**Kick-off: luggage-carrying robot for airport terminals**

We look after passengers in terminals, and build and maintain our own equipment. Travellers with children or a stiff knee ask for help with their cabin bags on the long walk to the gate. We need a self-driving robot that carries the bags, leads or follows its user, shows gate information, takes touch input and reads a boarding pass. Plan for 20 a year.

**Load:** two cabin bags of 550 x 400 x 230 mm, 30 kg together. Loading edge no higher than 450 mm.

**Size:** at most 1,000 mm long, 850 mm wide and 1,400 mm high with everything on it. It must turn on the spot in a lift car 1,100 mm wide. Empty mass at most 100 kg.

**Driving:** at least 1.1 m/s on the level. Fully laden it starts on 1:12 ramps, also when they have just been mopped, and from rest crosses square edges of 8 mm on a dry floor.

**Duty:** an eight-hour shift on one charge, then it recharges by itself.

**People:** it works in crowds. Safety functions to performance level d, ISO 13849-1. If it touches somebody while creeping, it may push with 80 N at most. Stair heads and escalators open off the concourse; it must stop before them from full speed, on a wet floor too. It needs an emergency stop at hand height.

**Service:** our technicians work in a back room at the terminal. Drives and battery must come out without taking the upper part of the robot apart.

**Making it:** we have a general workshop for metal and assembly, and the usual suppliers for casting, moulding, forming, machining, printing, extrusion, forging, cutting, coating, springs, cable sets and circuit boards.

The designer's answer:

## What the terminal asks of the wheels

I take 90 kg empty and 120 kg laden, or 1,177 N.

- **Laden start on 1:12:** slope 98 N, rolling at 2.5% 29 N, 0.4 m/s² of acceleration 48 N; 175 N in all.
- **Wet floor:** at a friction of 0.3 the driven tyres must carry 175 / 0.3 = 583 N, half of the weight.
- **Foot of a ramp:** with castors 266 mm ahead of the drive axle and 314 mm behind it, a stiff frame would leave the tyres hanging 266 / 12 x 314 / 580 = 12 mm in the air.

Grip decides the layout, more than power does.

## Where bags, screen and drive axle go

| Choice | Option | Result |
|---|---|---|
| Bags | On a bed ahead of a rear mast | Load about 150 mm ahead of the axle; tyres gain 66 N of its 294 N; wet grip 160 N, too little |
| | **In a tunnel under an arch** | Load 0 to 50 mm ahead of the axle; tyres gain 151 to 123 N; wet grip 185 to 176 N |
| Drive axle | At one end, two castors | The far corners sweep a circle of about 1.5 m |
| | **At mid-length, four castors** | About 960 mm |
| Tyre contact | Stiff frame | Tyres lift by 12 mm at a ramp |
| | Springs set for the empty robot, 465 N | Laden wet grip stays at 140 N |
| | **Rockers** | Tyre load grows with the bags |

The bags stand on their long edges, side by side: 460 mm in a tunnel at least 570 mm wide at the floor, and 400 mm under a roof 506 mm above it. Standing them upright, with the same room above, would raise everything by 150 mm, to 1,390 mm over the signs, with only 10 mm in hand. The bay floor lies at 392 mm and the sill at 402 mm. The battery lies on its side beneath, so that it slides out forward under the white body, whose edge is 282 mm up.

## Rockers instead of springs

Each side has an 8 mm steel rocker with the drive wheel at its head and the rear castor at its tail. It pivots 95 mm behind the axle. The pivots take 266/361 of a body centred over the axle, and the tyres take 219/314 of that: 51%, about 605 N laden, or 615 N with the drives' own weight in place.

Rubber stops end the swing at 5 degrees each way. That is 17 mm of hump or dip under the tyres, against the 12 mm needed.

The rocker swings in two PTFE-lined bushes on a hardened 20 mm sleeve, which an M10 bolt clamps to a block in the chassis.

## Drive, from motor to floor

| | Needed per wheel | Given |
|---|---|---|
| Laden start on 1:12 | 175 N x 0.1 m / 2 = 8.8 N m | 14 N m rated |
| 8 mm edge from rest | 307 N x 39 mm = 12 N m | 14 rated, 25 peak |
| Gearbox; coupling | 25 N m peak | 30; 50 N m |
| Parking on 1:12 | 4.9 N m | 1 N m brake x 25 = 25 N m |
| Speed | 105 rpm for 1.1 m/s | 3,000 / 25 = 120 rpm, 1.26 m/s |

The wheel turns with its own axle in two 6004 bearings, one on each side of the tyre's middle. An Oldham coupling joins axle and gearbox, so the gearbox carries no wheel load. Both drives lie on one line within the 520 mm track, with 12 mm between their encoders.

The castors have 75 mm wheels. At an 8 mm edge the front pair, with about 350 N on it when the bags are right forward, needs a push of 275 N. With 50 mm wheels that would be 378 N, more than the 280 N of rated thrust.

## A steel base, a light arch, formed covers

The chassis is a 4 mm steel pan with a low trough for the drives and raised ends over the castors. Square tubes on it carry the deck.

Two aluminium hoops of 25 x 3 mm tube hold the display. A 200 N side push at the screen gives 50 N x 0.67 m / 1,022 mm³ = 33 MPa in each leg, even if each stood alone.

Twenty sets of covers a year don't justify steel moulds, and laminating by hand would leave the thickness and every joint to hand fitting. So the covers are formed from 3 mm ABS and routed. That asks for draft, rounded edges and no undercuts, which is why body, base and tunnel are split into shells, bands and liners. Printed fittings bonded behind them carry most of their threads.

| Pieces | Material | Process |
|---|---|---|
| Pan, rockers, brackets, bridges | S235, 3 to 8 mm; pivot blocks 20 mm | laser cut, some bent, most welded, powder coated |
| Frame tubes | S235, 25 x 2 | sawn, welded |
| Deck, feet, rungs, display carrier | aluminium 5052-H32 | laser cut, some bent |
| Hoops | aluminium 6061-T4 | bent, welded |
| Wheel carriers; hubs | aluminium 6061-T6 | milled; turned |
| Axles, spacers | C45 | turned |
| Pivot sleeves | hardened shaft steel | turned |
| Covers | ABS, 3 mm | thermoformed, routed, mostly painted |
| Cover fittings, sill, hatch | PA12 | powder printed |
| Signs | polycarbonate, 1 mm | laser cut; they fold when knocked |

**Bought:** motors, gearboxes, tyres, castors, battery, servo driver, computer, display, cameras and all safety units.

## Seeing people and stair heads

Laser scanners look out of slots at both ends of the base, and ultrasonic sensors cover the flanks. Contact strips behind the skirt's ends meet what is too low for the scanners. When the robot creeps under 0.1 m/s on the scanners' short field, the driver limits both tyres to 70 N together, and reports when they need more. Starts on ramps and over edges do need more, so they wait until the full field is clear.

Four floor sensors look down from the corners of the groove round the base. Their spots lie 610 mm ahead of the leading castors. From 1.26 m/s a wet stop would take 0.06 m of response and, with 185 N on 120 kg, 1.26² / (2 x 1.54) = 0.52 m of braking, 580 mm in all. Braking also throws weight off the tyres, so the driver must hold the robot to 1.1 m/s, which the model doesn't do yet: with the bags right forward 0.05 + 1.1² / (2 x 1.47) = 0.46 m, which leaves 150 mm for that. If the laden centre of mass lies 0.43 m up, as I estimate, the shift costs about 25 N of grip and brings this stop to 0.53 m.

## Leads that move, leads that part

Motor leads have slack for the rockers' swing. Battery and motor cables stay under the deck. Video and USB climb the left leg of the arch; display power and stop wiring climb the right. Each base cover has an inline plug.

## Building it and getting back in

1. Weld and coat the chassis; fit front castors and floor sensors.
2. Build each drive on its rocker, slide it in sideways, then fit bolt, wheel and rear castor.
3. Add electronics, deck and arch.
4. Fit tray, surrounds, display, shells, roof and liners.
5. Slide in the battery, then fit the front scanner and the base covers.

For service a base cover comes off with three screws. After wheel and castor, one bolt and two plugs free the drive; the damper that each rocker still needs will have to be unfastened too. With both covers off, the battery slides out forward once its strap and leads are undone, the front scanner is unscrewed and lifted out, and the dock bar is turned aside.

## Check against the brief

- **Bags, 30 kg:** met; 294 N in the middle of the deck's 321 mm span gives 23.6 N m / 690 mm³ = 34 MPa, under a fifth of its yield stress; about 100 mm spare in width and 106 mm in height in the tunnel.
- **Gate information, touch, boarding pass:** met, by a 21.5-inch touch display and a barcode reader. Leading and following rest on the software; to be tested.
- **Loading edge 450 mm:** met, 402.
- **1,000 x 850 x 1,400 mm:** met, 880 x 746 x 1,240 over the signs.
- **Turn in 1,100 mm:** missed so far. The body needs about 960, but in the model the flank sensors stop it for anything within 150 mm of the skirt, which takes about 1,130. Their field must be cut to 120 mm, just beyond the 113 mm that its corners sweep. That takes 1,130 - 2 x 30 = 1,070, which leaves 15 mm on each side; to be tested.
- **100 kg:** 90 kg estimated; to be weighed.
- **1.1 m/s:** met, with 1.26 possible, to be held to 1.1.
- **Laden start on a wet 1:12:** 185 N of grip for 175 N, but only 176 N with the bags right forward; to be tested, with the scanners' full field clear. If it slips, the driver must start at 0.2 m/s², which needs 151 N.
- **8 mm edge, dry:** torque suffices. With the bags right forward the push acts on the pivots, 56 mm up, and shifts 275 x 56 / 314 = 49 N to the rear castors, so the tyres need a friction of 275 / (588 - 49) = 0.51; to be tested. If the floor gives less, the front castors need larger wheels. On a wet floor about 4 mm is the limit from rest.
- **Eight hours, then recharging by itself:** the shift is missed so far, as the model docks at 25%, after 6.9 h. Set to dock at 12%, it would last 1,280 Wh x 0.88 / 140 W = 8.0 h, with nothing in hand for a worn battery, so a larger one or a lower draw has to be worked out; to be tested. It parks at 10%, so it would then have 1,280 x 0.02 / 140 = 0.18 h, or 11 minutes, to reach the dock. Recharging by itself is missed so far: the nose has charging contacts, but the dock itself is still to be designed.
- **80 N contact:** tyres set to 70 N, to be tested on the level. The first touch adds the blow of 120 kg at 0.1 m/s, 0.6 J; how far the covers must give, or how slowly it must creep, to keep that under 80 N is to be worked out. Down a 1:12 ramp up to 98 N of slope force adds to that, so there it is missed. A tilt sensor on the safety controller must bar the short field on ramps, so that the robot stops before it touches anybody; its threshold has to be worked out, and in a crowd the robot will wait longer. The controller's sockets are full, so a larger one is needed.
- **Stop before a drop:** from 1.1 m/s 530 of 610 mm on a wet level floor, with the bags right forward and the shift of weight; from the 1.26 m/s that the model still allows it would be 690, a miss until the driver's limit is set; to be tested. Down a wet 1:12 ramp it is missed: the stop would need 1.4 m, as only (176 - 25 - 98) / 120 = 0.44 m/s² is left. So there the tilt sensor must keep it under 0.5 m/s: 0.02 + 0.5² / (2 x 0.44) = 0.30 m.
- **Performance level d:** the controller is rated for it; the whole chain, above all the ultrasonic contacts, is to be validated. The floor sensors have one channel each and no self-test; they need a second channel or a tested type.
- **Emergency stop:** met, 1,019 mm up; ISO 13850 asks for 600 to 1,700.
- **Service access:** met; drives and battery leave through the base, with white body and arch in place.
- **20 a year:** the processes suit it; not costed.

**Weak spot to mend:** the rockers hold the body down at the front by weight alone. I estimate that a backward pull of about 80 N at the middle of the screen lifts the front castors of an empty robot, until the rockers meet their stops. This is to be tested. Each rocker needs a damper, so that the nose can't jerk up or drop on a foot. Its strength, which may cost grip at edges, has to be worked out, and the pull that tips the robot over on its stops tested.

The tilt sensor, the larger safety controller, the better floor sensors and the dampers are still missing from the model below, as are the new settings for speed, flank sensors and docking. It can't be released for use among passengers before it has them all.

design.py (build123d, millimetres) builds the pieces and their assembly, and ends with product, the parts list, where each made piece names the folder of its shop programs. Its other words: bodies: what moves as one, the first standing still; joins: how the copies of a body hold; joints: a tree, each at 0 in the pose drawn; stops: copies that meet at the end of a range; couples: gears, screws, belts and cables; rolls: how it runs on the floor; order: each copy with the way it comes from, and how far; show: about six seconds of the product at work; along: threaded on before the wire is fixed; carries: the load of its use; yearly: how many are made in a year; spec: the ratings, loads, sizes and flows of such a product; drives: what moves each axis; tools: tool points with their payload; harnesses: wires and cables with their ends, holds and runs, cut to length. Part 1 of 4:

FILE: design.py
"""Airporter: a luggage-carrying airport robot. X forward, Y left, Z up, from the floor under the drive axle."""
import math
from functools import cache

from build123d import *
from build123d.topology.shape_core import SkipClean


# ---------------------------------------------------------------- sizes of the covers
WALL = 3  # formed ABS
BOND = 0.15  # glue line between covers
SEAM = 1.0  # gap round the side shells
PANEL_GAP = 1.5  # round tray, liners and roof
FAR = 1500  # beyond every piece
BODY_Z = 282  # lower edge of the white body
SLOPE = 39.5  # of the screen
SCREEN_AT = (-108, 0, 1063)  # middle of the glass
SCREEN_L, SCREEN_W = 268, 476
FASCIA_PLAN, FASCIA_H, FASCIA_R = (-198, 184, 309, 0.5, 3.4, 3.4), 10, 8
# Sections of the white body: rear x and z, front x and z, half width, share of the length behind the widest place, fullness at rear and front
BODY_ROWS = [(-440, 262, 440, 262, 371, 0.46, 3.4, 3.2),
             (-432, 385, 434, 400, 373, 0.45, 3.7, 3.1),
             (-402, 505, 414, 550, 371, 0.42, 3.8, 2.9),
             (-357, 630, 368, 720, 364, 0.40, 3.7, 2.7),
             (-305, 755, 292, 890, 351, 0.39, 3.6, 2.6),
             (-281, 862, 184, 1062, 331, 0.42, 3.8, 2.7),
             (-257, 937, 33, 1177, 307, 0.50, 3.4, 3.4)]
# Front of the arch on the centre line, from the crown down to the top of the retaining wall: x, z
FRONT_LINE = [(106, 1260), (119, 1100), (118, 960), (106, 800), (96, 660), (102, 585), (128, 530), (175, 503), (260, 492)]
FRONT_BOW = 36  # it falls back by this much at 400 to each side
DECK_Z = 392  # floor of the luggage bay
# Sections of the tunnel: x, floor, roof, half width at its belly, radius at the roof
TUNNEL_ROWS = [(-480, DECK_Z - 8, 909, 311, 78), (-187, DECK_Z, 898, 301, 78), (-16, DECK_Z, 957, 293, 132), (230, DECK_Z, 970, 304, 132)]
TUNNEL_LEAN, TUNNEL_R, BELLY_Z, BELLY_R = 3, 45, 540, 400
RIM_R, FRONT_R, MOUTH_R = 14, 18, 10  # roundings: loading rim, outer and inner edge of the arch's front
REAR_X, FRONT_X = TUNNEL_ROWS[1][0] - 8, TUNNEL_ROWS[2][0] + 8  # where the liners meet the two surrounds
LEG_MIDDLE = [(320, 430), (298, 800), (280, 960), (200, 990)]  # between the inner and the outer skin: y, z
BAND_X, NOSE_X = -306, 285  # the rear band and the front band are formed apart from the side shells and end here
BAND_Z = 455  # the rear band is formed apart from the rear surround and bonded to it
EAVES_Z = 800  # liner sides meet the roof
CHEEK_Z = 468  # foot of the front surround
FENCE_X, FENCE_FOOT_X, FENCE_Z, FENCE_TOP, FENCE_CORNER = 184, 216, 334, 499, 34  # the retaining wall
TRAY_RIM = [(BAND_X, 405), (FRONT_X, CHEEK_Z)]  # upper edge of the black tray
REAR_SEAM = [(BAND_X, BAND_Z), (-276, 575), (-240, 700), (-212, 800), (-203, 900), (-200, 1010)]
FRONT_SEAM = [(-6, 1160), (38, 1090), (60, 990), (56, 820), (47, 660), (55, 570), (92, 505), (140, 480), (FENCE_X, CHEEK_Z + 3)]
CROSS_SEAM = ((-214, 790), 22)  # between the upper and the lower side shell: a point and its slope
FENCE_ROWS = [(FENCE_Z - 20, -442, 441, 377, 0.45, 3.5, 3.2), (FENCE_TOP, -410, 428, 371, 0.43, 3.5, 3.05)]
WELL_X, WELL_R, FENCE_R = 335, 95, 12
SILL_W, SILL_Z, SILL_TOP, SILL_X, SILL_PROUD = 464, 358, 402, -338, 4
SKIRT_Z, SKIRT_TOP, SHOULDER_Z, SKIRT_DRAFT, SKIRT_R, SHOULDER_R = 34, 234, 253, 6.5, 20, 14
SKIRT_PLAN = (-438, 438, 368, 0.5, 3.45, 3.45)  # rear, front, half width, share and fullness, as above
SKIRT_LIP = 26  # turned in under the base
# The base is formed as a left and a right skirt, each bonded to its shoulder over a splice
NECK_IN, NECK_TOP = 34, 294  # the dark groove under the white body
SLOTS = {1: (310, 186), -1: (340, 170)}  # scanner slots at the front and the rear: width, height above the floor
SLOT_H = 26
DOCK, DOCK_Z, DOCK_PROUD, DOCK_POLES = (14, 98), 97, 1, 3  # bright bar of charging contacts on the nose
HATCH, HATCH_AT, HATCH_R, HATCH_GAP = (140, 70), (228, 168), 12, 0.5  # flush service hatch in the left skirt
POD_W, POD_H, POD_Z, POD_X, POD_DEEP = 188, 38, 935, -250, 33  # housing of the rear camera, whose face lies at this x
POD_DISH, POD_LEAN, POD_NOTCH = 9, 23, 21  # the camera lies in a dish, whose rim leans with the brow; depth of the notch in the fascia
REAR_CAMERA, FRONT_CAMERA, CAMERA_DEEP = (165, 25), (148, 23), 26
FRONT_CAMERA_X, FRONT_CAMERA_Z, CAMERA_DIP = 112, 1083, 30  # it looks down, and sees the floor from 0.33 m before the nose
FRONT_WINDOW, FRONT_WINDOW_Z = (154, 31), 1079  # with the bevel under the camera
STOP_Z, STOP_WELL, STOP_FLOOR, STOP_X = 1019, 68, 56, 92  # the dished well of the stop button: mouth and floor
PINHOLE, PINHOLE_Z = 2.5, 1058
USER_EYE, USER_EYE_X, USER_EYE_Z = (32, 9), -267, 909  # under the rear camera; it wakes the screen
BAG_SENSOR, BAG_EYE = (24, 24, 8), 12  # in the roof; it looks down on both bags
READER, READER_Y, READER_DEEP, READER_WINDOW = (54, 9), -135, 30, (16, 4)  # nose of the ticket reader, in line with the user sensor
PEEP_D, PEEPS = 5, {-1: [(-228, 787), (-220, 854)], 1: [(50, 901)]}  # small holes in each wall of the tunnel, at the rear and the front: x, z
BROW_SEAM, BROW_SEAM_W = [(82, 922), (150, 922), (200, 921), (240, 916), (270, 900), (292, 875), (304, 850), (310, 820), (319, 792), (338, 764)], 1  # from the camera pod to each side shell: y, z
BUTTON_AT, BUTTON, BUTTON_RIM = (-36, 1056), (58, 42), 3  # oval button on the right side, along the screen's slope
BUTTON_PROUD, BUTTON_FLARE = 10, 4  # its boss widens toward the shell
LAMP = (200, 18)  # tunnel lamp
LAMP_U, SPEAKER_U, SPEAKER_Y = 100, 148, 110  # places on the roof
SIGN_T = 1  # a sign folds away under 2 N at its tip and springs back, so that a knock puts 0.3 N m at most on its tape and the fascia
TOP_SIGN = [(150, 128), (142, 96), (152, 62), (152, -104), (262, -104), (262, -58), (278, -54), (278, 112), (236, 118), (200, 130)]
SIDE_SIGN = [(135, -232), (140, -224), (156, -214), (145, -212), (141, -190), (170, -171), (194, -174), (204, -186), (244, -194), (238, -224), (230, -228), (212, -280), (218, -290), (214, -302),
             (200, -308), (202, -326), (172, -372), (106, -358), (152, -236), (140, -240)]

SCREEN = Plane(SCREEN_AT, (math.cos(math.radians(SLOPE)), 0, math.sin(math.radians(SLOPE))), (-math.sin(math.radians(SLOPE)), 0, math.cos(math.radians(SLOPE))))
LOW = (Align.CENTER, Align.CENTER, Align.MIN)
HIGH = (Align.CENTER, Align.CENTER, Align.MAX)
ROOF_RISE = Vector(TUNNEL_ROWS[2][0] - TUNNEL_ROWS[1][0], 0, TUNNEL_ROWS[2][2] - TUNNEL_ROWS[1][2]).normalized()
ROOF = Plane((TUNNEL_ROWS[1][0], 0, TUNNEL_ROWS[1][2] + WALL), ROOF_RISE, ROOF_RISE.cross(Vector(0, 1, 0)))  # hidden side of the tunnel's roof
SkipClean.clean = False  # lofted faces stay as they are cut
CUT, KEEP = dict(mode=Mode.SUBTRACT, clean=False), dict(mode=Mode.INTERSECT, clean=False)
SIDES = (1, -1)  # left, right

# What holds the covers
ARM_Y, ARM_N, ARM_W, ARM_H = 62, -82, 16, 14  # arms from camera pod and crown insert to the display carrier
CAMERA_SCREWS, CAMERA_PLAY = 95, 0.3
SHELL_FEET, CHEEK_POST = {"front": (165, 315), "rear": (-245, 320)}, (125, 324)  # screws through the deck
BONDED_NUTS, BONDED_NUT_Y = (-130, 160, 215), 228  # two pairs under the tray, one under the retaining wall
SILL_BLOCK_X, SILL_BLOCK_L = -355, 68
CLEAT, CLEAT_T, CLEATS = 44, 12, {"front": (52, 1035), "rear": (-203, 890)}  # laps behind the seams of the upper shells: x and z
LAP, BAND_CLEAT_IN = 14, 11  # a splice reaches this far to each side of a bonded seam
SPLICE_IN, SPLICE_X, TONGUE = 10, 180, 12  # splices of the base: depth under the skin, where they part, and how far one reaches behind the other half
FIXING_HOLE = 6  # for the M4 screws of the side shells: 1 mm each way to set the seams
STRIP, STRIP_T, STRIP_Z = (19, 250), 2, 695  # laps behind the edges of liners and roof
MAGNET_D, MAGNET_H, PAD_D, STRIKER_T = 16, 5, 20, 2
INSERTS = {4: (5, 8), 6: (7, 12)}  # heat-set inserts by thread: hole, length

SKIRT_SCREWS, SKIRT_WASHER = [(-285, 72), (0, 218), (285, 72)], (4.3, 12, 1)  # x, z; ISO 7093
SPLICE_SCREW_AT, SPLICE_SCREW, SPLICE_PILOT = (300, 227), (3.5, 9.5), 2.8  # at each corner a tapping screw draws the splice up to the skirt: x and z, size, its pilot hole
GLOW_W, GLOW_T = 8, 4  # light strip under the lip of the skirt
SONAR_D, SONAR_Z, SONAR_ANGLES = 16, 269, (22, 58, 90, 122, 158)  # ultrasonic sensors in the groove
GAUGE_AT, GAUGE = (-128, -344.5), (96, 13, 2)  # light bar on the ledge of the groove, on the right
PANEL_HOLE = 22.5  # for 22 mm controls, IEC 60947-5-1
STOP_D, STOP_COLLAR, STOP_COLLAR_H, STOP_HEAD, STOP_HEAD_H, STOP_RISE, STOP_TRAVEL = 22, 29.5, 11, 40, 19, 39, 5  # the stop button in front of its panel
STOP_PANEL, STOP_MAX_PANEL, STOP_NUT, STOP_NUT_H, STOP_DEEP, STOP_BLOCK_W, STOP_BLOCK_L, STOP_BLOCKS, STOP_SCREW = 2, 5, 29, 6, 47, 10, 38, 2, 5.5  # and behind it

# ---------------------------------------------------------------- sizes of the drive
WHEEL_D, WHEEL_W, TRACK = 200, 50, 520
AXLE_Z = WHEEL_D / 2
RATIO = 25
GEAR_Y = 195  # output face of the gearbox; lengths along the axle count outward from here
FRAME, PILOT, BOLT_SQUARE = 60, 50, 49.5  # 60 mm servo flange: four bolts on a 70 mm circle
GEAR_L, MOTOR_L, BRAKE_L, ENCODER_L = 74, 70, 29, 16
SHAFT_D, SHAFT_END, SHAFT_KEY = 14, 27, 5
CARRIER_S, CARRIER_T, CARRIER_R, NOSE_D, NOSE_END = 64, 19, 2, 54, 81
BEARING_BORE, BEARING_D, BEARING_W, BEARING_AT = 20, 42, 12, 53  # two 6004, one on each side of the middle of the tyre
CLIP_GROOVE, CLIP_WIDTH, CLIP_T = 44.5, 1.85, 1.75  # DIN 472
PILOT_DEEP, RELIEF_D, RELIEF_DEEP, SHOULDER_D = 4, 43, 47, 35
AXLE_START, AXLE_END, AXLE_HEAD, AXLE_HEAD_AT = 30, 110, 26, 50
STUB_D, STUB_KEY_L, STUB_KEY_AT, STUB_KEY_DEEP = SHAFT_D - 0.02, 16, 40, 3  # the axle's end in the coupling, DIN 6885 A
COUPLING_D, COUPLING_HUB, COUPLING_GAP, TENON, SET_SCREW_AT = 38, 18, 8, (10, 5), 6  # Oldham coupling: the gearbox gives torque, and takes no side load
COUPLING_AT = AXLE_HEAD_AT - 2 * COUPLING_HUB - COUPLING_GAP
JOURNAL_D, HUB_SEAT_D = 20.01, 19.98  # k6 in the bearings, g6 in the hub
KEY_W, KEY_L, KEY_AT, KEY_DEEP = 6, 20, 96, 3.5  # DIN 6885 A
WHEEL_AT = TRACK / 2 - WHEEL_W / 2 - GEAR_Y
HUB_D, DISH_D, DISH_DEEP, HUB_HOLE, HUB_HOLE_R = 170, 156, 44, 25, 48
TYRE_SEAT, TYRE_BAND, RIM_L = HUB_D + 0.1, HUB_D + 6, WHEEL_W + 3  # the tyre's steel band is pressed over a knurl, up to a shoulder
HUB_BOSS, HUB_L = 44, 71
SHAFT_KEYWAY, HUB_KEYWAY = SHAFT_D / 2 + 2.3, BEARING_BORE / 2 + 2.8  # from the axis, DIN 6885
SPACER, END_WASHER = (BEARING_BORE + 0.25, 26, WHEEL_AT + DISH_DEEP - BEARING_AT - 2 * BEARING_W), (8.5, 32, 4)  # bore, outside, length
# On each side a rocker carries the drive wheel and the rear castor. The tyres stay down without a spring and bear half of the weight: 465 N empty, 615 N laden.
PIVOT_X, PIVOT_Z, SWING = -95, 56, 5  # 5 degrees each way are 17 mm of hump or dip under the tyres; the foot and the crest of a 1:12 ramp take 12
ROCKER_Y, ROCKER_T, ROCKER_HEAD, ROCKER_EYE = GEAR_Y + CARRIER_T, 8, 76, 46  # inner face, thickness, width round the axle and round the pivot
TAIL_X, TAIL_Z, TAIL_H, TAIL_SCREWS = -214, 68, 32, (-150, -200)  # the castor's web is screwed to the rocker's tail
BOSS_D, BOSS_L, PIVOT_D, PIVOT_BORE, PIVOT_PLAY = 30, 40, 20, 10.5, 0.4  # the rocker's boss, and the h7 sleeve that it swings on
BUSH_D, BUSH_L, BUSH_FLANGE = 23, 15, 1.5  # ISO 3547 flanged bush, in an H7 bore
PIVOT_Y, PIVOT_L = 182, BOSS_L + 2 * BUSH_FLANGE + PIVOT_PLAY
BOSS_AT = BUSH_FLANGE + PIVOT_PLAY / 2  # along the sleeve
BLOCK_T, BLOCK_TOP, BLOCK_EDGE = 20, 88, 17  # the pivot's block, in the rear corner of the trough
PIVOT_WASHER, TAIL_WASHER = (10.5, 30, 2.5), (8.4, 16, 1.6)  # ISO 7093, ISO 7089
PAD_X, PAD_W, PAD_PLAY = (-333, -224), 76, 4  # under it the rear castor is bolted; it swings in a window of the pan
BUMP_D, BUMP_T, BUMP_STUD, HORN_X = 25, 15, 6, 45  # rubber stops: one on the pad, one over the rocker's horn
HOOD_X, HOOD_Y, HOOD_W, HOOD_Z = (-347, -208), 204, 40, 140  # over the window: its legs, middle, width and underside
BRIDGE_Z, BRACE_Z, BRACE_T, BRACE_SCREW = 232, 266, 8, 45
LEAD = 0.6  # lead-in chamfers
TAP_DEEP, TAP_DRILLED = 20, 24  # M8 in the end of an axle
CASTOR_X, CASTOR_Y = 290, 208
CASTOR_D, CASTOR_W, CASTOR_H, CASTOR_OFF, CASTOR_HUB, CASTOR_AXLE = 75, 25, 100, 24, 32, 8  # wheel, total height, trail, hub, axle bolt
CASTOR_PL, CASTOR_PW, CASTOR_PT, CASTOR_HX, CASTOR_HY, CASTOR_HOLE = 77, 67, 2.5, 61.5, 51.5, 8.2  # top plate and its holes
CASTOR_T, CASTOR_RACE, CASTOR_RH = 2.5, 50, 9  # fork sheet and swivel bearing

# ---------------------------------------------------------------- sizes of the frame
STEEL, THIN, ALLOY, K_FACTOR = 4, 3, 2, 0.38  # sheet; bends have an inside radius of one thickness
EDGE_BREAK = 0.3  # on the cut edges of the pan, which is too large to tumble
TUBE, TUBE_WALL, HOOP_WALL = 25, 2, 3
FLOOR_Z = 39  # top of the pan's trough
WING_Z = CASTOR_H + STEEL  # top of its two ends
TROUGH_X = 127
PAN_EDGE = [(144, 208), (144, 292), (310, 292), (360, 245), (392, 155)]
BUMPER_Y, BUMPER_Z, BUMPER_DROP = 125, 67, 19  # each end of the pan is bent down behind the skirt: half width, height of its contact strip, length under that
EDGE, EDGE_GAP, EDGE_LEAD, EDGE_LEAD_Y = (120, 10, 6), 1, 8, 45  # the contact strip, which the skirt presses when it meets something too low for the scanners
DOCK_STUD, DOCK_PIN, DOCK_BACK = (12, 13), (4, -11), 6  # the dock bar's hollow stud and pin: size, height above the contact strip
PAN_GROMMET, PAN_GROMMET_BORE, PAN_GROMMET_AT = 20, 12, (-145, 70)  # in each wall of the trough: hole, bore, y and z
GUTTER, GUTTER_X, GUTTER_L = (25, 20), -305, 630  # under the tray's rear joint; it drains onto the shoulders, outside the base
MAT, MAT_X, MAT_T = (480, 516), 52, 5  # under the whole flat floor of the luggage bay
DECK_T = 3
PLATE_Z = DECK_Z - WALL - MAT_T - DECK_T  # underside of the deck plate
CROSS_Z, RAIL_Z = PLATE_Z - TUBE / 2, PLATE_Z - 1.5 * TUBE
UPRIGHT_X, RAIL_Y = (CASTOR_X, 165, -165, -CASTOR_X), 200
BRACE_Y, BRACE_L = RAIL_Y - TUBE / 2, 2 * UPRIGHT_X[1] + TUBE
UPRIGHT_TOP = RAIL_Z - TUBE / 2
UPRIGHT_L, SHORT_UPRIGHT_L = UPRIGHT_TOP - WING_Z, UPRIGHT_TOP - HOOD_Z - STEEL  # the last of each side stands on a hood
HOOP_X, HOOP_Y, HOOP_LEAN, HOOP_R = (-130, 10), 338, 4, 75
ARCH_X, FOOT, FOOT_T, FOOT_BOLT = sum(HOOP_X) / 2, (240, 38), 6, 105
GUARD_X, GUARD_Y, GUARD_Z, GUARD_R, GUARD_FOOT = 366, 110, 478, 63, (38, 330)  # hoop in the retaining wall
# Cross tubes: x, half length, y and size of their bolt holes
CROSS = {"rear": ([-280], 312, 296, 6.6), "arch": ([ARCH_X - FOOT_BOLT, ARCH_X + FOOT_BOLT], 354, HOOP_Y, 9), "front": ([GUARD_X], RAIL_Y + TUBE / 2, 148, 9)}
CRUSH_TUBES, CRUSH_WALL = {6.6: 12, 9: 14}, 2.5  # by bolt hole; welded into the cross tubes and dressed flush
RAIL_ENDS = (-400, GUARD_X + TUBE / 2)
DECK_EDGE = [(-300, 312), (-190, 357), (70, 357), (260, 300), (390, 185)]
FOOT_Z = PLATE_Z + DECK_T
CABLE_SLOT, GROMMET = (84, 24), 1.5  # through deck and foot into each leg
RUNG_Z, RUNG_H, RUNG_T, RUNG_TIE = (490, 740, 888), 25, 4, 40
LUG_L, LUG_Z = 64, 995  # on the front hoop, for the top of each upper shell
MOUNT_W, MOUNT_H, MOUNT_SCREW = 52, 18, 18
DISPLAY, DISPLAY_BACK, VESA = (292, 500), -44, 100  # VESA 100, four M4
HOOP_N = DISPLAY_BACK - ALLOY - TUBE / 2  # both hoops touch the underside of the display carrier
HOOP_U = [(x - SCREEN_AT[0] + HOOP_N * math.sin(math.radians(SLOPE))) / math.cos(math.radians(SLOPE)) for x in HOOP_X]
HOOP_Z = [SCREEN.from_local_coords((u, 0, HOOP_N)).Z for u in HOOP_U]
CARRIER_HALF, CARRIER_FLANGE = 125, 26

# ---------------------------------------------------------------- places of the electrics
BATTERY, BATTERY_X, STRAP_W, STRAP_SCREW = (210, 260, 168), 234, 30, 150  # it lies on its side, and slides out forward under the white body
BATTERY_Z, BATTERY_PLAY, PAD_T, PAD_SQUEEZE = WING_Z + THIN, 1, 3, 1
STRAP_Z = BATTERY_Z + BATTERY[2] + PAD_T - PAD_SQUEEZE
POLES = {name: Plane((BATTERY[0] / 2, y, 143), (0, 1, 0), (1, 0, 0)) for name, y in (("plus", 50), ("minus", 105))}
SHELF, SHELF_X, BUFFER_H = (220, 330), -225, 20
SHELF_Z = WING_Z + BUFFER_H
BUFFERS = [(SHELF_X + x, y) for x, y in ((-98, -6), (-98, 152), (76, 152), (76, -6), (-11, -156))]
BOARD, BOARD_AT, BOARD_T, STANDOFF = (200, 130), (SHELF_X, -82), 1.6, 10
BOARD_HOLES = [(x, y) for x in (-95, 0, 95) for y in (-60, 60)] + [(95, 4), (-95, 4), (0, 4)]
BOARD_Z = SHELF_Z + STANDOFF
COMPUTER, COMPUTER_AT, COMPUTER_SCREWS = (120, 135, 55), (-258, 73), 75  # VESA 75
DRIVER, DRIVER_X, DRIVER_SCREWS = (68, 220, 38), 84, (48, 234)
SAFETY_BOX, SAFETY_BOX_AT, CELLS, CELLS_AT, EAR = (64, 150, 38), (-80, -45), (56, 86, 24), (-80, 101), 7  # safety controller and the brakes' release battery
# A floor sensor looks out of each corner of the groove. Its spot lies 610 ahead of the leading castors and 105 outside the tyres; a stop from full speed takes 360, on a wet floor 580.
FLOOR_EYE, FLOOR_DIP, FLOOR_SPLAY, FLOOR_WINDOW = (360, 243, 276), 28, 14, 16.5  # where the beam passes the shoulder; degrees down and outward; its hole
FLOOR_SENSOR, FLOOR_SENSOR_BACK = (30, 20, 14), 33  # its case, whose middle lies so far behind that hole
SCANNER_X, SCANNER_EYE, SCANNER_SCREW, SCANNER_TAP = 388, 62, 22, 12
SCANNER_LIFT = {end: z - SCANNER_EYE - WING_Z for end, (_, z) in SLOTS.items()}
PEDESTAL, PEDESTAL_SCREW, PEDESTAL_DOWEL = (30, 124), 42, 55  # a scanner stays on its pedestal, which a dowel and a diamond pin put back in line
DOWEL, DOWEL_L, DOWEL_TIGHT, DOWEL_FREE = 4, 12, 3.98, 4.03
DIAMOND_D, DIAMOND_L, DIAMOND_LAND, DIAMOND_FLANK, DIAMOND_LEAD = 3.95, 4, 1, 30, 0.4  # its head lets the holes' distance differ by 0.15 each way, and the scanner turn by 0.04 degrees
FAN_AT, FAN_S, FAN_T, FAN_P, FAN_BORE, FAN_GUARD = (-179, 258), 60, 15, 50, 57, 5
HUB_BOX, HUB_AT = (120, 34, 20), (14, 157)  # socket boxes on the back of the display
MOUTHS = {"RJ45": (14, 13.5, 13), "HDMI": (15, 5.5, 9), "USB-A": (12.5, 5, 12), "USB-C": (9, 3.2, 6.5), "XT60": (16, 8.5, 8), "MR30": (12, 6, 6),
          "Micro-Fit 2": (7.2, 4.2, 6), "Micro-Fit 3": (10.2, 4.2, 6), "Micro-Fit 2x2": (7.2, 7.2, 6), "Micro-Fit 2x5": (16.2, 7.2, 6), "JST PH 2": (6, 4.8, 4.5),
          "Micro-Fit 2x6": (19.2, 7.2, 6), "Micro-Fit 2x10": (31.2, 7.2, 6), "Micro-Fit 5": (16.2, 4.2, 6), "M8 5": (8, 8, 7)}
# Sockets of the bought units, in each unit's own axes: kind, and the plane of the mouth
PORTS = {"Computer": {name: (kind, Plane((end * COMPUTER[0] / 2, y, 25), (0, 1, 0), (end, 0, 0))) for name, kind, end, y in (
             ("supply", "Micro-Fit 2x2", 1, -55), ("front", "RJ45", 1, -30), ("video", "HDMI", 1, 0), ("usb", "USB-A", 1, 30), ("can", "Micro-Fit 3", 1, 55), ("rear", "RJ45", -1, 40))},
         "Motor driver": {name: (kind, Plane((x, y, DRIVER[2]), (0, 1, 0), (0, 0, 1))) for name, kind, x, y in (
             ("supply", "XT60", -12, -96), ("can", "Micro-Fit 3", -12, 98), ("Left motor", "MR30", 10, 68), ("Right motor", "MR30", 10, -68),
             ("Left encoder", "Micro-Fit 2x5", 28, 40), ("Right encoder", "Micro-Fit 2x5", 28, -40), ("safety", "Micro-Fit 2x6", 20, 96))},
         "Safety controller": {name: (kind, Plane((x, y, SAFETY_BOX[2]), (0, 1, 0), (0, 0, 1))) for name, kind, x, y in (
             ("rear scanner", "Micro-Fit 5", 0, 60), ("main", "Micro-Fit 2x10", 0, 24), ("front scanner", "Micro-Fit 5", 0, -12), ("floor", "Micro-Fit 2x6", 22, -24),
             ("Nose", "Micro-Fit 2", 0, -38), ("Tail", "Micro-Fit 2", 0, -62))},
         "Battery": {"data": ("Micro-Fit 3", Plane((BATTERY[0] / 2, 105, 50), (0, 1, 0), (1, 0, 0)))},
         "Scanner": {name: (kind, Plane((x, -30, 28), (1, 0, 0), (0, -1, 0))) for name, kind, x in (("net", "RJ45", -10), ("safety", "M8 5", 14))},
         "Display": {name: (kind, Plane((u, side * (HUB_AT[1] + facing * HUB_BOX[1] / 2), -11), (1, 0, 0), (0, side * facing, 0))) for name, kind, side, u, facing in (
             ("video", "HDMI", 1, -20, 1), ("usb", "USB-C", 1, 20, 1), ("supply", "Micro-Fit 2", -1, -20, 1), ("rear", "USB-A", 1, -25, -1), ("front", "USB-A", 1, 55, -1),
             ("reader", "USB-A", -1, -25, -1), ("left", "JST PH 2", 1, 15, -1), ("right", "JST PH 2", -1, 15, -1))}}
SWITCH_DEEP, ISOLATOR_STUD, ISOLATOR_LUGS = 24, 11, -16  # behind the panel; places of the main studs and of the auxiliary pole's lugs
SERVICE_Y, SERVICE_X, SERVICE_FOOT, SERVICE_FOOT_X, SWITCH_X = 303, (161, 291), 55, (180, 248), {"Isolator": 260, "Release switch": 198}  # the panel behind the hatch
HATCH_LEGS, HATCH_MAGNET = [(175, 150), (175, 186), (229, 168)], (10, 3)  # x, z; pressed at its front end, the hatch tips out

# ---------------------------------------------------------------- the bodies that the covers are cut from
def oval(rear, front, half, share, n_rear, n_front, count=48):
    """Points round a full oval, from its left side on."""
    mid, points = rear + share * (front - rear), []
    for k in range(count):
        c, s = -math.sin(2 * math.pi * k / count), math.cos(2 * math.pi * k / count)
        reach, n = (front - mid, n_front) if c > 0 else (mid - rear, n_rear)
        r = (abs(c) ** n + abs(s) ** n) ** (-1 / n)
        points.append(Vector(mid + reach * r * c, half * r * s))
    return points


def inset(points, by):
    """A level ring of points moved inward."""
    return [p + Vector(0, 0, 1).cross(points[(k + 1) % len(points)] - points[k - 1]).normalized() * by for k, p in enumerate(points)]


def ring(points):
    return Wire([Edge.make_spline(points, periodic=True, parameters=list(range(len(points) + 1)))])


def level(plan, z, by=0):
    return ring([p + Vector(0, 0, z) for p in inset(oval(*plan), by)])


def room(x0=-FAR, x1=FAR, y0=-FAR, y1=FAR, z0=-FAR, z1=FAR):
    return Solid.make_box(x1 - x0, y1 - y0, z1 - z0, Plane((x0, y0, z0)))


def across(face, y0=-FAR, y1=FAR):
    """A side view (x, z) drawn out across the robot."""
    return Solid.extrude(Plane.XZ.offset(-y0) * face, (0, y1 - y0, 0))


def lengthwise(face, x0, x1):
    """An end view (y, z) drawn out along the robot."""
    return Solid.extrude(Plane.YZ.offset(x0) * face, (x1 - x0, 0, 0))


def largest(shape):
    return max(shape.solids(), key=lambda s: s.volume)


@cache
def barrel(wall=0):
    """The white body before its front and its tunnel are cut out, less a wall."""
    rings = []
    for x0, z0, x1, z1, *plan in BODY_ROWS:
        run = Vector(x1 - x0, 0, z1 - z0)
        rings.append([Vector(x0, p.Y, z0) + run.normalized() * p.X for p in oval(0, run.length, *plan)])
    ribs = [Edge.make_spline(list(rib), parameters=list(range(len(rib)))).geom_adaptor() for rib in zip(*rings)]
    sections = []
    for step in range(2 * len(rings) - 1):
        points = [Vector(rib.Value(step / 2)) for rib in ribs]
        up = (points[12] - points[0]).cross(points[24] - points[0]).normalized()
        moved = []
        for k, (p, rib) in enumerate(zip(points, ribs)):
            along = points[(k + 1) % len(points)] - points[k - 1]
            inward, normal = up.cross(along).normalized(), along.cross(Vector(rib.DN(step / 2, 1))).normalized()
            moved.append(p + inward * (wall / abs(inward.dot(normal))))
        sections.append(ring(moved))
    return Solid.make_loft(sections)


def tunnel_section(x, floor, roof, half, radius, wall):
    lean = math.tan(math.radians(TUNNEL_LEAN))
    side = [(half + wall - lean * abs(z - BELLY_Z), z) for z in (floor - wall, BELLY_Z, roof + wall)]
    with BuildSketch() as section:
        Polygon(*side, *((-y, z) for y, z in side[::-1]), align=None)
        fillet(section.vertices().group_by(Axis.Y)[1], BELLY_R + wall)
        fillet(section.vertices().group_by(Axis.Y)[-1], radius + wall)
        fillet(section.vertices().group_by(Axis.Y)[0], TUNNEL_R + wall)
    return Plane.YZ.offset(x) * section.face().outer_wire()


@cache
def tunnel(wall=0):
    return Solid.make_loft([tunnel_section(*row, wall) for row in TUNNEL_ROWS], ruled=True)


@cache
def scoop(wall=0):
    """What is taken away in front of the arch."""
    line = Edge.make_spline([Vector(x, 0, z) for x, z in FRONT_LINE])
    points = [line @ (k / 40) + Vector(0, 1, 0).cross(line % (k / 40)) * wall for k in range(41)]
    sections = []
    for y, back in ((-400, FRONT_BOW), (0, 0), (400, FRONT_BOW)):
        own = [p + Vector(-back, y, 0) for p in points]
        corners = [own[-1], Vector(600, y, own[-1].Z), Vector(600, y, own[0].Z), own[0]]
        sections.append(Wire([Edge.make_spline(own), *(Edge.make_line(a, b) for a, b in zip(corners, corners[1:]))]))
    return Solid.make_loft(sections)


def meeting(body, a, b):
    """The edges of a body that lie on the skins of both a and b."""
    return [e for e in body.edges() if all(s.shell().distance_to(e @ 0.5) < 0.01 for s in (a, b))]


@cache
def front_body(wall=0):
    body = largest((barrel(wall) & room(FRONT_X - 30, FENCE_X + 20, z0=CHEEK_Z - 20)) - scoop(wall) - tunnel(wall))
    body = body.fillet(FRONT_R - wall, meeting(body, barrel(wall), scoop(wall)))
    return body.fillet(MOUTH_R - wall, meeting(body, tunnel(wall), scoop(wall)))


@cache
def rear_body(wall=0):
    body = largest((barrel(wall) & room(x1=REAR_X + 30)) - tunnel(wall))
    return body.fillet(RIM_R - wall, meeting(body, barrel(wall), tunnel(wall)))


@cache
def well(wall=0):
    """The front end of the luggage bay, inside the retaining wall."""
    half = TUNNEL_ROWS[-1][3] - 5
    with BuildPart() as body:
        with BuildSketch(Plane.XY.offset(DECK_Z - wall)) as plan:
            Polygon((60, -half - 12 - wall), (WELL_X + wall, 22 - half - wall), (WELL_X + wall, half - 22 + wall), (60, half + 12 + wall), align=None)
            fillet(plan.vertices().group_by(Axis.X)[-1], WELL_R + wall)
        extrude(amount=160, taper=-2)
        fillet([e for e in body.edges().group_by(Axis.Z)[0] if e.center().X > 70], TUNNEL_R - 5 + wall)
    return body.solid()


def fence_drum(wall=0):
    (z0, *low), (z1, *high) = FENCE_ROWS
    return Solid.make_loft([level(low, z0, wall), level(high, z1 - wall, wall)])


@cache
def fence_body(wall=0):
    body = largest((fence_drum(wall) & room(FENCE_X - 20)) - well(wall))
    top = body.faces().filter_by(Plane.XY).sort_by(Axis.Z)[-1]
    return body.fillet(FENCE_R - wall, [e for e in top.edges() if e.center().X > FENCE_X - 19])


def skirt_level(z, by=0):
    return level(SKIRT_PLAN, z, by + (SKIRT_TOP - z) * math.tan(math.radians(SKIRT_DRAFT)))


def round_the_base(profile, radii, wall):
    """The body that a profile (inset, z), rounded at its corners, sweeps round the plan of the base."""
    line = Wire.make_polygon(profile, close=False)
    for corner, radius in zip(profile[1:], radii):
        line = line.fillet_2d(radius, [line.vertices().sort_by_distance((*corner, 0))[0]])
    faces, rings = [], []
    for edge in line.order_edges():
        spots = (0, 1) if edge.geom_type == GeomType.LINE else (0, 0.25, 0.5, 0.75, 1)
        points = [edge @ t + (edge % t).cross(Vector(0, 0, wall)) for t in spots]
        rings += [level(SKIRT_PLAN, p.Y, p.X) for p in points]
        faces += Shell.make_loft(rings[-len(spots):]).faces()
    return Solid(Shell([Face(rings[0]), *faces, Face(rings[-1])]))


@cache
def skirt_body(wall=0):
    draft = math.tan(math.radians(SKIRT_DRAFT))
    foot = (SKIRT_TOP - SKIRT_Z) * draft
    return round_the_base([(foot + 2 * SKIRT_LIP, SKIRT_Z), (foot, SKIRT_Z), (-20 * draft, SKIRT_TOP + 20)], [SKIRT_R], wall)


@cache
def shoulder_body(wall=0):
    return round_the_base([(-0.5, SKIRT_TOP - 19), (0.5, SHOULDER_Z), (NECK_IN, SHOULDER_Z + 1), (NECK_IN + 3, NECK_TOP + 16)], [SHOULDER_R, WALL], wall)


def drills(seats, d, reach=6):
    return [Solid.make_cylinder(d / 2, 2 * reach, seat.offset(-reach)) for seat in seats]


def hollow(outer, inner):
    """The skin between two bodies that end in the same flat faces."""
    faces, used = [], []
    for face in outer.faces():
        flush = [f for f in inner.faces().filter_by(GeomType.PLANE) if face.geom_type == GeomType.PLANE and f.is_coplanar(Plane(face))]
        faces += face.cut(*flush).faces() if flush else [face]
        used += flush
    return Solid(Shell(faces + [f for f in inner.faces() if f not in used]))


def on_skin(body, start, way):
    """The plane that touches a body where a line from inside leaves it; its x runs level."""
    hits = body.find_intersection_points(Axis(start, way))
    point, normal = max(hits, key=lambda hit: hit[0].dot(Vector(way)))
    return Plane(point, Vector(0, 0, 1).cross(normal), normal)


# ---------------------------------------------------------------- trim lines
def outline(*runs):
    """A face whose edge goes straight from point to point, and smoothly through each list of points."""
    edges, ends = [], []
    for run in runs:
        points = [Vector(p) for p in run] if isinstance(run, list) else [Vector(run)]
        edges += [Edge.make_spline(points)] if len(points) > 1 else []
        ends.append((points[0], points[-1]))
    edges += [Edge.make_line(a[1], b[0]) for a, b in zip(ends, ends[1:] + ends[:1])]
    face = Face(Wire(edges))
    return face if face.normal_at().Z > 0 else -face


def shifted(points, dx, dz=0):
    return [(x + dx, z + dz) for x, z in points]


def under(point, slope, drop=0):
    """Side view of all that lies below a slanting line."""
    (x, z), rise = point, 600 * math.tan(math.radians(slope))
    return outline((x - 600, 0), (x + 600, 0), (x + 600, z + rise - drop), (x - 600, z - rise - drop))


def fence_outline(more=0):
    with BuildSketch() as side:
        Polygon((FENCE_X - more, 560), (FENCE_X - more, CHEEK_Z), (FENCE_FOOT_X - more, FENCE_Z - more), (600, FENCE_Z - more), (600, 560), align=None)
        fillet(side.vertices().group_by(Axis.Y)[0].sort_by(Axis.X)[0], FENCE_CORNER + more)
    return side.face()


def shell_outline(upper):
    whole = outline((BAND_X + SEAM, BODY_Z), (NOSE_X - SEAM, BODY_Z), (NOSE_X - SEAM, CHEEK_Z - 20), shifted(FRONT_SEAM[::-1], -SEAM, -0.6 * SEAM), shifted(REAR_SEAM[::-1], SEAM))
    if upper:
        rim = SCREEN.from_local_coords((0, 0, -FASCIA_H))
        return ((whole & under((rim.X, rim.Z), SLOPE, SEAM)) - under(*CROSS_SEAM)).face()
    return ((whole & under(*CROSS_SEAM, SEAM)) - fence_outline(SEAM)).face()


def front_seam():
    return outline((-200, 1160), (-200, 300), (FENCE_X + 20, 300), (FENCE_X + 20, CHEEK_Z), FRONT_SEAM[::-1])


def rear_seam():
    return outline((BAND_X, 400), (-100, 400), (-100, 1010), REAR_SEAM[::-1])


def inner_half():
    """End view of the tunnel with the inner half of each leg."""
    return outline((LEG_MIDDLE[0][0], 380), *LEG_MIDDLE, *((-y, z) for y, z in LEG_MIDDLE[::-1]), (-LEG_MIDDLE[0][0], 380))


def fascia_seat(front):
    """End view of what is cut from the top of a surround to seat the fascia."""
    rim = [SCREEN.from_local_coords(p + Vector(0, 0, -FASCIA_H - 0.8)) for p in inset(oval(*FASCIA_PLAN), 2.5 if front else -2.5)]
    line = [(p.Y, p.Z) for p in (rim[29:44] if front else rim[4:21][::-1])]
    return outline(line, (line[-1][0], 1300), (line[0][0], 1300))


def tray_outline(more=0):
    return outline((BAND_X - 10, 300), (300, 300), (300, CHEEK_Z + more), *shifted(TRAY_RIM[::-1], 0, more), (BAND_X - 10, TRAY_RIM[0][1] + more))


def liner_outline():
    (x0, z0), (x1, z1) = TRAY_RIM
    return outline((x0 + PANEL_GAP, z0), (x1 - PANEL_GAP, z1), (x1 - PANEL_GAP, EAVES_Z - PANEL_GAP), (REAR_X + PANEL_GAP, EAVES_Z - PANEL_GAP),
                   (REAR_X + PANEL_GAP, BAND_Z - PANEL_GAP), (x0 + PANEL_GAP, BAND_Z - PANEL_GAP))


def handed(part, side):
    """The left piece as it is, or mirrored for the right."""
    with BuildPart() as piece:
        add(part if side > 0 else part.mirror(Plane.XZ), clean=False)
    return piece.part


# ---------------------------------------------------------------- covers
@cache
def button_seat():
    return on_skin(barrel(), (BUTTON_AT[0], 0, BUTTON_AT[1]), (0, -1, 0))


@cache
def side_shell(upper):
    with BuildPart() as shell:
        add(barrel(), clean=False)
        add(across(shell_outline(upper), 150, 500), **KEEP)
        add(barrel(WALL), **CUT)
    return shell.part


def make_lower_shell(side):
    return handed(side_shell(False), side)


def make_upper_shell(side):
    blank, seat = handed(side_shell(True), side), button_seat()
    with BuildPart() as shell:
        add(blank, clean=False)
        if side < 0:
            add(drills([seat], PANEL_HOLE), **CUT)
    return shell.part


def front_windows():
    with BuildSketch() as windows:
        with Locations((0, FRONT_WINDOW_Z)):
            SlotOverall(*FRONT_WINDOW)
        with Locations((0, STOP_Z)):
            Circle(STOP_WELL / 2)
    return list(windows.faces())


def rear_windows():
    with BuildSketch() as windows:
        with Locations((0, POD_Z)):
            SlotOverall(POD_W + 2 * BOND, POD_H + 2 * BOND)
        with Locations((READER_Y, USER_EYE_Z)):
            SlotOverall(*READER)
        with Locations((0, USER_EYE_Z)):
            SlotOverall(*USER_EYE)
    return list(windows.faces().sort_by(SortBy.AREA, reverse=True))


def pinhole_seat():
    return -on_skin(scoop(), (300, 0, PINHOLE_Z), (-1, 0, 0))


def peep_seats(end):
    return [on_skin(tunnel(), (x, 0, z), (0, side, 0)) for x, z in PEEPS[end] for side in SIDES]


def make_front_surround():
    skin, holes = hollow(front_body(), front_body(WALL)), drills([pinhole_seat()], PINHOLE) + drills(peep_seats(1), PEEP_D)
    cuts = [across(front_seam()) - lengthwise(inner_half(), -100, 300), *(lengthwise(f, -40, 200) for f in [fascia_seat(True), *front_windows()])]
    with BuildPart() as surround:
        add(skin & room(FRONT_X, FENCE_X - SEAM, z0=CHEEK_Z), clean=False)
        for cut in cuts + holes:
            add(cut, **CUT)
    return largest(surround.part)


@cache
def brow_seam(side):
    """Planes across it, each with its origin on the skin."""
    line = Edge.make_spline([Vector(REAR_X, side * y, z) for y, z in BROW_SEAM])
    seats = [(on_skin(rear_body(), line @ (k / 40), (-1, 0, 0)), (line % (k / 40)).cross(Vector(1, 0, 0))) for k in range(41)]
    return [Plane(seat.origin, seat.z_dir, seat.z_dir.cross(beside)) for seat, beside in seats]


def make_rear_surround():
    """The seam of the brow is a groove in the one formed piece"""
    holes = drills(peep_seats(-1), PEEP_D)
    grooves = [Solid.make_loft([Wire.make_circle(BROW_SEAM_W / 2, plane) for plane in brow_seam(side)]) for side in SIDES]
    outer, inner = rear_body(), rear_body(WALL)
    cuts = [across(rear_seam()) - lengthwise(inner_half(), -400, 0), *(lengthwise(f, -320, -150) for f in [fascia_seat(False), *rear_windows()])]
    with BuildPart() as surround:
        add(outer & room(x1=REAR_X, z0=BAND_Z), clean=False)
        for cut in (*cuts, inner):
            add(cut, **CUT)
        add(holes + grooves, **CUT)
    return largest(surround.part)


def make_rear_band():
    outer, inner = rear_body(), rear_body(WALL)
    with BuildPart() as band:
        add(outer & room(x1=BAND_X, z0=BODY_Z, z1=BAND_Z - BOND), clean=False)
        add(inner, **CUT)
    return band.part


def make_front_band():
    with BuildPart() as band:
        add(barrel() & room(NOSE_X, z0=BODY_Z, z1=FENCE_Z - BOND), clean=False)
        add(barrel(WALL), **CUT)
    return band.part


def make_liner(side):
    outer, inner = tunnel(WALL), tunnel()
    with BuildPart() as liner:
        add(outer & across(liner_outline(), 200, 400), clean=False)
        add(inner, **CUT)
    return handed(liner.part, side)


def speaker_holes():
    ring_of_six = [(10 * math.cos(math.radians(a)), 10 * math.sin(math.radians(a))) for a in range(0, 360, 60)]
    return [Plane(ROOF.from_local_coords((SPEAKER_U + u, side * SPEAKER_Y + v, 0)), z_dir=ROOF.z_dir) for side in SIDES for u, v in [(0, 0), *ring_of_six]]


BAG_SEAT = Plane(ROOF.from_local_coords((SPEAKER_U, 0, 0)), ROOF.x_dir, ROOF.z_dir)


def lamp_window():
    with BuildSketch() as window:
        with Locations((ROOF.from_local_coords((LAMP_U, 0, -WALL / 2)).X, 0)):
            SlotOverall(*LAMP, rotation=90)
    return window.face()


def make_roof():
    outer, inner, window = tunnel(WALL), tunnel(), lamp_window()
    with BuildPart() as roof:
        add(outer & room(REAR_X + PANEL_GAP, FRONT_X - PANEL_GAP, z0=EAVES_Z), clean=False)
        add(inner, **CUT)
        extrude(window, FAR, **CUT)
        add(drills(speaker_holes(), 5) + drills([BAG_SEAT], BAG_EYE), **CUT)
    return roof.part


def make_tray():
    """Both its joints are filled with a bead of black silicone, which isn't drawn"""
    outer, inner = tunnel(WALL), tunnel()
    with BuildPart() as tray:
        add(outer & room(BAND_X + PANEL_GAP, FENCE_X - PANEL_GAP), clean=False)
        add(across(tray_outline(-PANEL_GAP)), **KEEP)
        add(inner, **CUT)
    return tray.part


def make_retaining_wall():
    outer, inner = fence_body(), fence_body(WALL)
    ends = (room(FENCE_X - 10, NOSE_X - 20, z0=FENCE_Z - 10, z1=CHEEK_Z) - across(fence_outline())) - room(y0=-322, y1=322)
    with BuildPart() as wall:
        add(outer & room(FENCE_X, z0=FENCE_Z), clean=False)
        add(inner, **CUT)
        add(ends, **CUT)
    return largest(wall.part)


SILL_FRAME = Location((SILL_X, 0, SILL_TOP), (45, 0, 0))  # its own axes lie along the diagonal of the powder bed


def make_sill():
    nose = (barrel(-SILL_PROUD) & room(x1=BAND_X, y0=-SILL_W / 2 - 10, y1=SILL_W / 2 + 10, z0=SILL_Z - 10, z1=SILL_TOP)).solid()
    nose = nose.fillet(RIM_R + 2, [nose.edges().group_by(Axis.Z, tol_digits=1)[-1].sort_by(Axis.X)[0]])
    with BuildSketch() as end:
        with Locations((0, SILL_Z + 50)):
            RectangleRounded(SILL_W, 100, 20)
    ramp = outline((SILL_X, DECK_Z - 1.5), (BAND_X + 1, DECK_Z - 1.5), (BAND_X + 1, SILL_TOP + 1), (SILL_X - 42, SILL_TOP + 1))
    own = SILL_FRAME.inverse()
    seat = own * rear_body(-BOND)
    with BuildPart() as sill:
        add(own * nose, clean=False)
        add(own * lengthwise(end.face(), -500, -300), **KEEP)
        add(own * across(ramp), **CUT)
        add(seat, **CUT)
    return sill.part


@cache
def fascia_body(wall=0):
    body = Solid.make_loft([level(FASCIA_PLAN, -3 * FASCIA_H, wall - 4), level(FASCIA_PLAN, -wall, 0.8 * wall + 2)])
    return body.fillet(FASCIA_R - wall, body.faces().sort_by(Axis.Z)[-1].edges())


def fascia_windows():
    with BuildSketch() as windows:
        RectangleRounded(SCREEN_L + 2, SCREEN_W + 2, 4)
        with Locations((FASCIA_PLAN[0], 0)):
            RectangleRounded(2 * POD_NOTCH, POD_W + 2, 14)
    return list(windows.faces())


def make_fascia():
    windows = fascia_windows()
    with BuildPart() as fascia:
        add(fascia_body() & room(z0=-FASCIA_H), clean=False)
        add(fascia_body(WALL), **CUT)
        extrude(windows, 20, both=True, **CUT)
    return fascia.part


def sign_outline(points):
    with BuildSketch() as shape:
        add(outline(*points))
        fillet(shape.vertices(), 2)
    return shape.face()


def make_sign(points):
    shape = sign_outline(points)
    with BuildPart() as sign:
        extrude(shape, SIGN_T, (0, 0, 1))
    return sign.part


def slot_outline(end):
    width, z = SLOTS[end]
    with BuildSketch() as slot:
        with Locations((0, z)):
            RectangleRounded(width, SLOT_H, 9)
    return slot.face()


def dock_notch():
    with BuildSketch() as notch:
        with Locations((0, DOCK_Z)):
            RectangleRounded(DOCK[0] + 2 * SEAM, DOCK[1] + 2 * SEAM, 5)
    return notch.face()


def hatch_outline(less=0):
    with BuildSketch() as opening:
        with Locations(HATCH_AT):
            RectangleRounded(HATCH[0] - 2 * less, HATCH[1] - 2 * less, HATCH_R - less)
    return opening.face()


def nose_plane(z):
    """The plane that touches the skirt on the centre line at the front: x to the left, z outward."""
    draft = math.radians(SKIRT_DRAFT)
    return Plane((SKIRT_PLAN[1] - (SKIRT_TOP - z) * math.tan(draft), 0, z), (0, 1, 0), (math.cos(draft), 0, -math.sin(draft)))


BUMPER_IN = WALL + EDGE_GAP + EDGE[2]
BUMPER = nose_plane(BUMPER_Z).offset(-BUMPER_IN)  # outer face of the pan's front flange


@cache
def skirt_seats(side):
    """Where the three screws of a skirt bear: rear, middle, front."""
    return [on_skin(skirt_body(), (x, 0, z), (0, side, 0)) for x, z in SKIRT_SCREWS]


@cache
def splice_seats(side):
    """Where the two tapping screws of a skirt bear: front, rear."""
    return [on_skin(skirt_body(), (end * SPLICE_SCREW_AT[0], 0, SPLICE_SCREW_AT[1]), (0, side, 0)) for end in SIDES]


@cache
def sonar_seats(side):
    return [on_skin(shoulder_body(), (0, 0, SONAR_Z), (math.cos(math.radians(a)), side * math.sin(math.radians(a)), 0)) for a in SONAR_ANGLES]


def floor_shelf(end, side):
    """The sloping plane through a floor sensor's hole; its x runs out of the front (1) or the rear (-1)."""
    x, y, z = FLOOR_EYE
    return Pos(end * x, side * y, z) * Rot(0, 0, 90 - 90 * end) * Rot(0, FLOOR_DIP, 0)


def floor_beam(end, side):
    """Its x runs along the beam."""
    return floor_shelf(end, side) * Rot(0, 0, end * side * FLOOR_SPLAY)

def floor_windows(side):
    return [Plane(beam.origin, z_dir=beam.x_dir) for end in SIDES for beam in [Plane(floor_beam(end, side))]]


@cache
def gauge_seat():
    return on_skin(shoulder_body(), (*GAUGE_AT, SKIRT_TOP), (0, 0, 1))


@cache
def left_skirt():
    slots = [lengthwise(slot_outline(end), end * 300, end * 500) for end in SLOTS] + [lengthwise(dock_notch(), 405, 500)]
    with BuildPart() as skirt:
        add(skirt_body() & room(y0=SEAM / 2, z1=SKIRT_TOP), clean=False)
        add(skirt_body(WALL), **CUT)
        extrude(Face(skirt_level(SKIRT_Z, SKIRT_LIP)), 10, both=True, **CUT)
        add(slots, **CUT)
        add(drills(skirt_seats(1), 5) + drills(splice_seats(1), 4), **CUT)
    return skirt.part


def make_skirt(side):
    blank, opening = handed(left_skirt(), side), across(hatch_outline(), 250, 400)
    with BuildPart() as skirt:
        add(blank, clean=False)
        if side > 0:
            add(opening, **CUT)
    return skirt.part


@cache
def left_shoulder():
    with BuildPart() as shoulder:
        add(shoulder_body() & room(y0=SEAM / 2, z0=SKIRT_TOP + BOND, z1=NECK_TOP), clean=False)
        add(shoulder_body(WALL), **CUT)
        add(drills(sonar_seats(1), SONAR_D + 0.5) + drills(floor_windows(1), FLOOR_WINDOW, 14), **CUT)
    return shoulder.part


def make_shoulder(side):
    blank = handed(left_shoulder(), side)
    with BuildPart() as shoulder:
        add(blank, clean=False)
        if side < 0:
            add(drills([gauge_seat()], 8), **CUT)
    return shoulder.part


# ---------------------------------------------------------------- printed fittings of the covers
END_VIEW = Plane.YZ


def insert_hole(d=4):
    return rounds((INSERTS[d][0], 0, INSERTS[d][1] + 2))


def arm_seats(end):
    """Where two arms meet the front (1) or the rear (-1) flange of the display carrier; z points away from it."""
    u = HOOP_U[end > 0] + end * (TUBE / 2 + ALLOY)
    return [Plane(SCREEN.from_local_coords((u, side * ARM_Y, ARM_N)), (0, 1, 0), SCREEN.x_dir * end) for side in SIDES]


def arms(end, root):
    """Two arms from x = root to the display carrier, each ending in a boss for an insert"""
    solids = []
    for seat in arm_seats(end):
        x, y, z = seat.origin
        bar = room(*sorted((root, x + 5 * end)), y - ARM_W / 2, y + ARM_W / 2, *sorted((z, z + end * ARM_H)))
        solids.append(bar + seat.location * rounds((ARM_H, 0, ARM_H)) - seat.location * insert_hole())
    return solids


POD_AT = Pos(POD_X, 0, POD_Z) * END_VIEW.location


def make_camera_pod():
    stays = [POD_AT.inverse() * arm for arm in arms(-1, POD_X + POD_DEEP - 1)]
    rim, under_fascia = Plane.XY.offset(-POD_DISH).rotated((POD_LEAN, 0, 0)), Plane(POD_AT.inverse() * SCREEN.offset(-WALL - SEAM).location)
    with BuildPart() as pod:
        with BuildSketch():
            SlotOverall(POD_W, POD_H)
        extrude(amount=POD_DEEP, both=True)
        split(bisect_by=rim)
        with BuildSketch(rim):
            SlotOverall(POD_W - 2, POD_H)
        with BuildSketch() as pocket:
            SlotOverall(*(size + 2 * CAMERA_PLAY for size in REAR_CAMERA))
        loft(mode=Mode.SUBTRACT)
        extrude(pocket.sketch, CAMERA_DEEP, mode=Mode.SUBTRACT)
        split(bisect_by=under_fascia, keep=Keep.BOTTOM)
        with BuildSketch():  # for the lead and two screws
            SlotOverall(80, 16)
            with GridLocations(CAMERA_SCREWS, 0, 2, 1):
                Circle(2.4)
        extrude(amount=POD_DEEP, mode=Mode.SUBTRACT)
        add(stays)
    return pod.part


FRONT_CAMERA_AT = Pos(FRONT_CAMERA_X, 0, FRONT_CAMERA_Z) * Rot(0, CAMERA_DIP, 180) * END_VIEW.location  # z points into the crown


def make_crown_insert():
    """Holds the front camera, forms the well of the stop button and ties the crown to the display carrier."""
    skin, stays, camera = scoop(WALL + BOND), arms(1, STOP_X), Plane(FRONT_CAMERA_AT)
    with BuildPart() as insert:
        with BuildSketch(END_VIEW.offset(STOP_X - WALL)):
            with Locations((0, STOP_Z)):
                Circle(STOP_WELL / 2 + 5)
                Rectangle(30, FRONT_CAMERA_Z - STOP_Z, align=(Align.CENTER, Align.MIN))
        extrude(amount=50)
        with BuildSketch(camera.offset(POD_DEEP)):
            SlotOverall(FRONT_CAMERA[0] + 18, FRONT_CAMERA[1] + 14)
        extrude(amount=-70)
        add(stays)
        with BuildSketch(camera.offset(CAMERA_DEEP)):
            SlotOverall(*(size + 2 * CAMERA_PLAY for size in FRONT_CAMERA))
        with BuildSketch(camera.offset(POD_DEEP)):  # for the lead and two screws
            SlotOverall(60, 14)
            with GridLocations(CAMERA_SCREWS, 0, 2, 1):
                Circle(2.4)
        extrude(amount=-70, mode=Mode.SUBTRACT)
        with Locations(Pos(STOP_X, 0, STOP_Z) * END_VIEW.location):
            Cone(STOP_FLOOR / 2, STOP_WELL / 2, 26, align=LOW, mode=Mode.SUBTRACT)
            Cylinder(PANEL_HOLE / 2, 2 * WALL, mode=Mode.SUBTRACT)
        add(skin, **CUT)
    return insert.part


def rung_seat(side, z):
    """Middle of the inner face of a rung or a lug; z points outward."""
    lean, x = math.radians(HOOP_LEAN), HOOP_X[1] - (TUBE + LUG_L) / 2 if z == LUG_Z else ARCH_X
    return Plane((x, side * (HOOP_Y - (z - FOOT_Z - FOOT_T) * math.tan(lean)), z), (-side, 0, 0), (0, side * math.cos(lean), math.sin(lean))).offset(-RUNG_T / 2)


def make_shell_mount(side, z):
    """Bonded into a side shell, and screwed to a rung of the arch"""
    shell = rung_seat(side, z).offset(RUNG_T).location.inverse() * barrel(WALL + BOND)
    with BuildPart() as mount:
        with BuildSketch():
            SlotOverall(MOUNT_W, MOUNT_H)
            RectangleRounded(MOUNT_SCREW, MOUNT_H - 8, 3, mode=Mode.SUBTRACT)
        extrude(amount=60)
        with GridLocations(2 * MOUNT_SCREW, 0, 2, 1):
            add(insert_hole(), mode=Mode.SUBTRACT)
        add(shell, **KEEP)
    return mount.part


def on_deck(side, place):
    return Pos(place[0], side * place[1], FOOT_Z)


def make_shell_foot(side, end):
    """Bonded into an end of a lower shell, and screwed to the deck"""
    shell = on_deck(side, SHELL_FEET[end]).inverse() * barrel(WALL + BOND)
    with BuildPart() as foot:
        with BuildSketch():
            with Locations((0, side * 32)):
                RectangleRounded(30, 80, 5)
            with Locations((0, side * 40)):
                RectangleRounded(14, 60, 5, mode=Mode.SUBTRACT)
        extrude(amount=MOUNT_H)
        add(insert_hole(), mode=Mode.SUBTRACT)
        add(shell, **KEEP)
    return foot.part


def make_cheek_post(side):
    """Bonded under a foot of the front surround, and screwed to the deck"""
    cheek = on_deck(side, CHEEK_POST).inverse() * scoop(WALL + BOND)
    with BuildPart() as post:
        with BuildSketch():
            RectangleRounded(32, 22, 4)
        extrude(amount=200)
        with BuildSketch(Plane.XY.offset(MOUNT_H)):
            RectangleRounded(22, 12, 2)
        extrude(amount=200, mode=Mode.SUBTRACT)
        add(insert_hole(), mode=Mode.SUBTRACT)
        add(cheek, **CUT)
    return post.part


def pad_seat(side, z):
    return rung_seat(side, z).offset(-MAGNET_H - STRIKER_T).location * Rot(180, 0, 0)


def make_liner_pad(side, z):
    """Bonded behind a liner or the roof; it carries the striker of a magnet"""
    liner = pad_seat(side, z).inverse() * tunnel(WALL + BOND)
    with BuildPart() as pad:
        Cylinder(PAD_D / 2, 60, align=LOW)
        Hole(PAD_D / 4)
        add(liner, **CUT)
    return pad.part


@cache
def cleat_seat(side, name):
    return on_skin(barrel(), (CLEATS[name][0], 0, CLEATS[name][1]), (0, side, 0)).location


def make_cleat(side, name):
    """A lap on a surround that backs the upper shell"""
    inside = cleat_seat(side, name).inverse() * barrel(WALL + BOND)
    with BuildPart() as cleat:
        with BuildSketch():
            RectangleRounded(CLEAT, CLEAT, 5)
        extrude(amount=CLEAT_T, both=True)
        add(inside, **KEEP)
    return cleat.part


def core(plan, by):
    """All that lies further inside a plan than this."""
    return Solid.extrude(Face(level(plan, 0, by)), (0, 0, FAR))
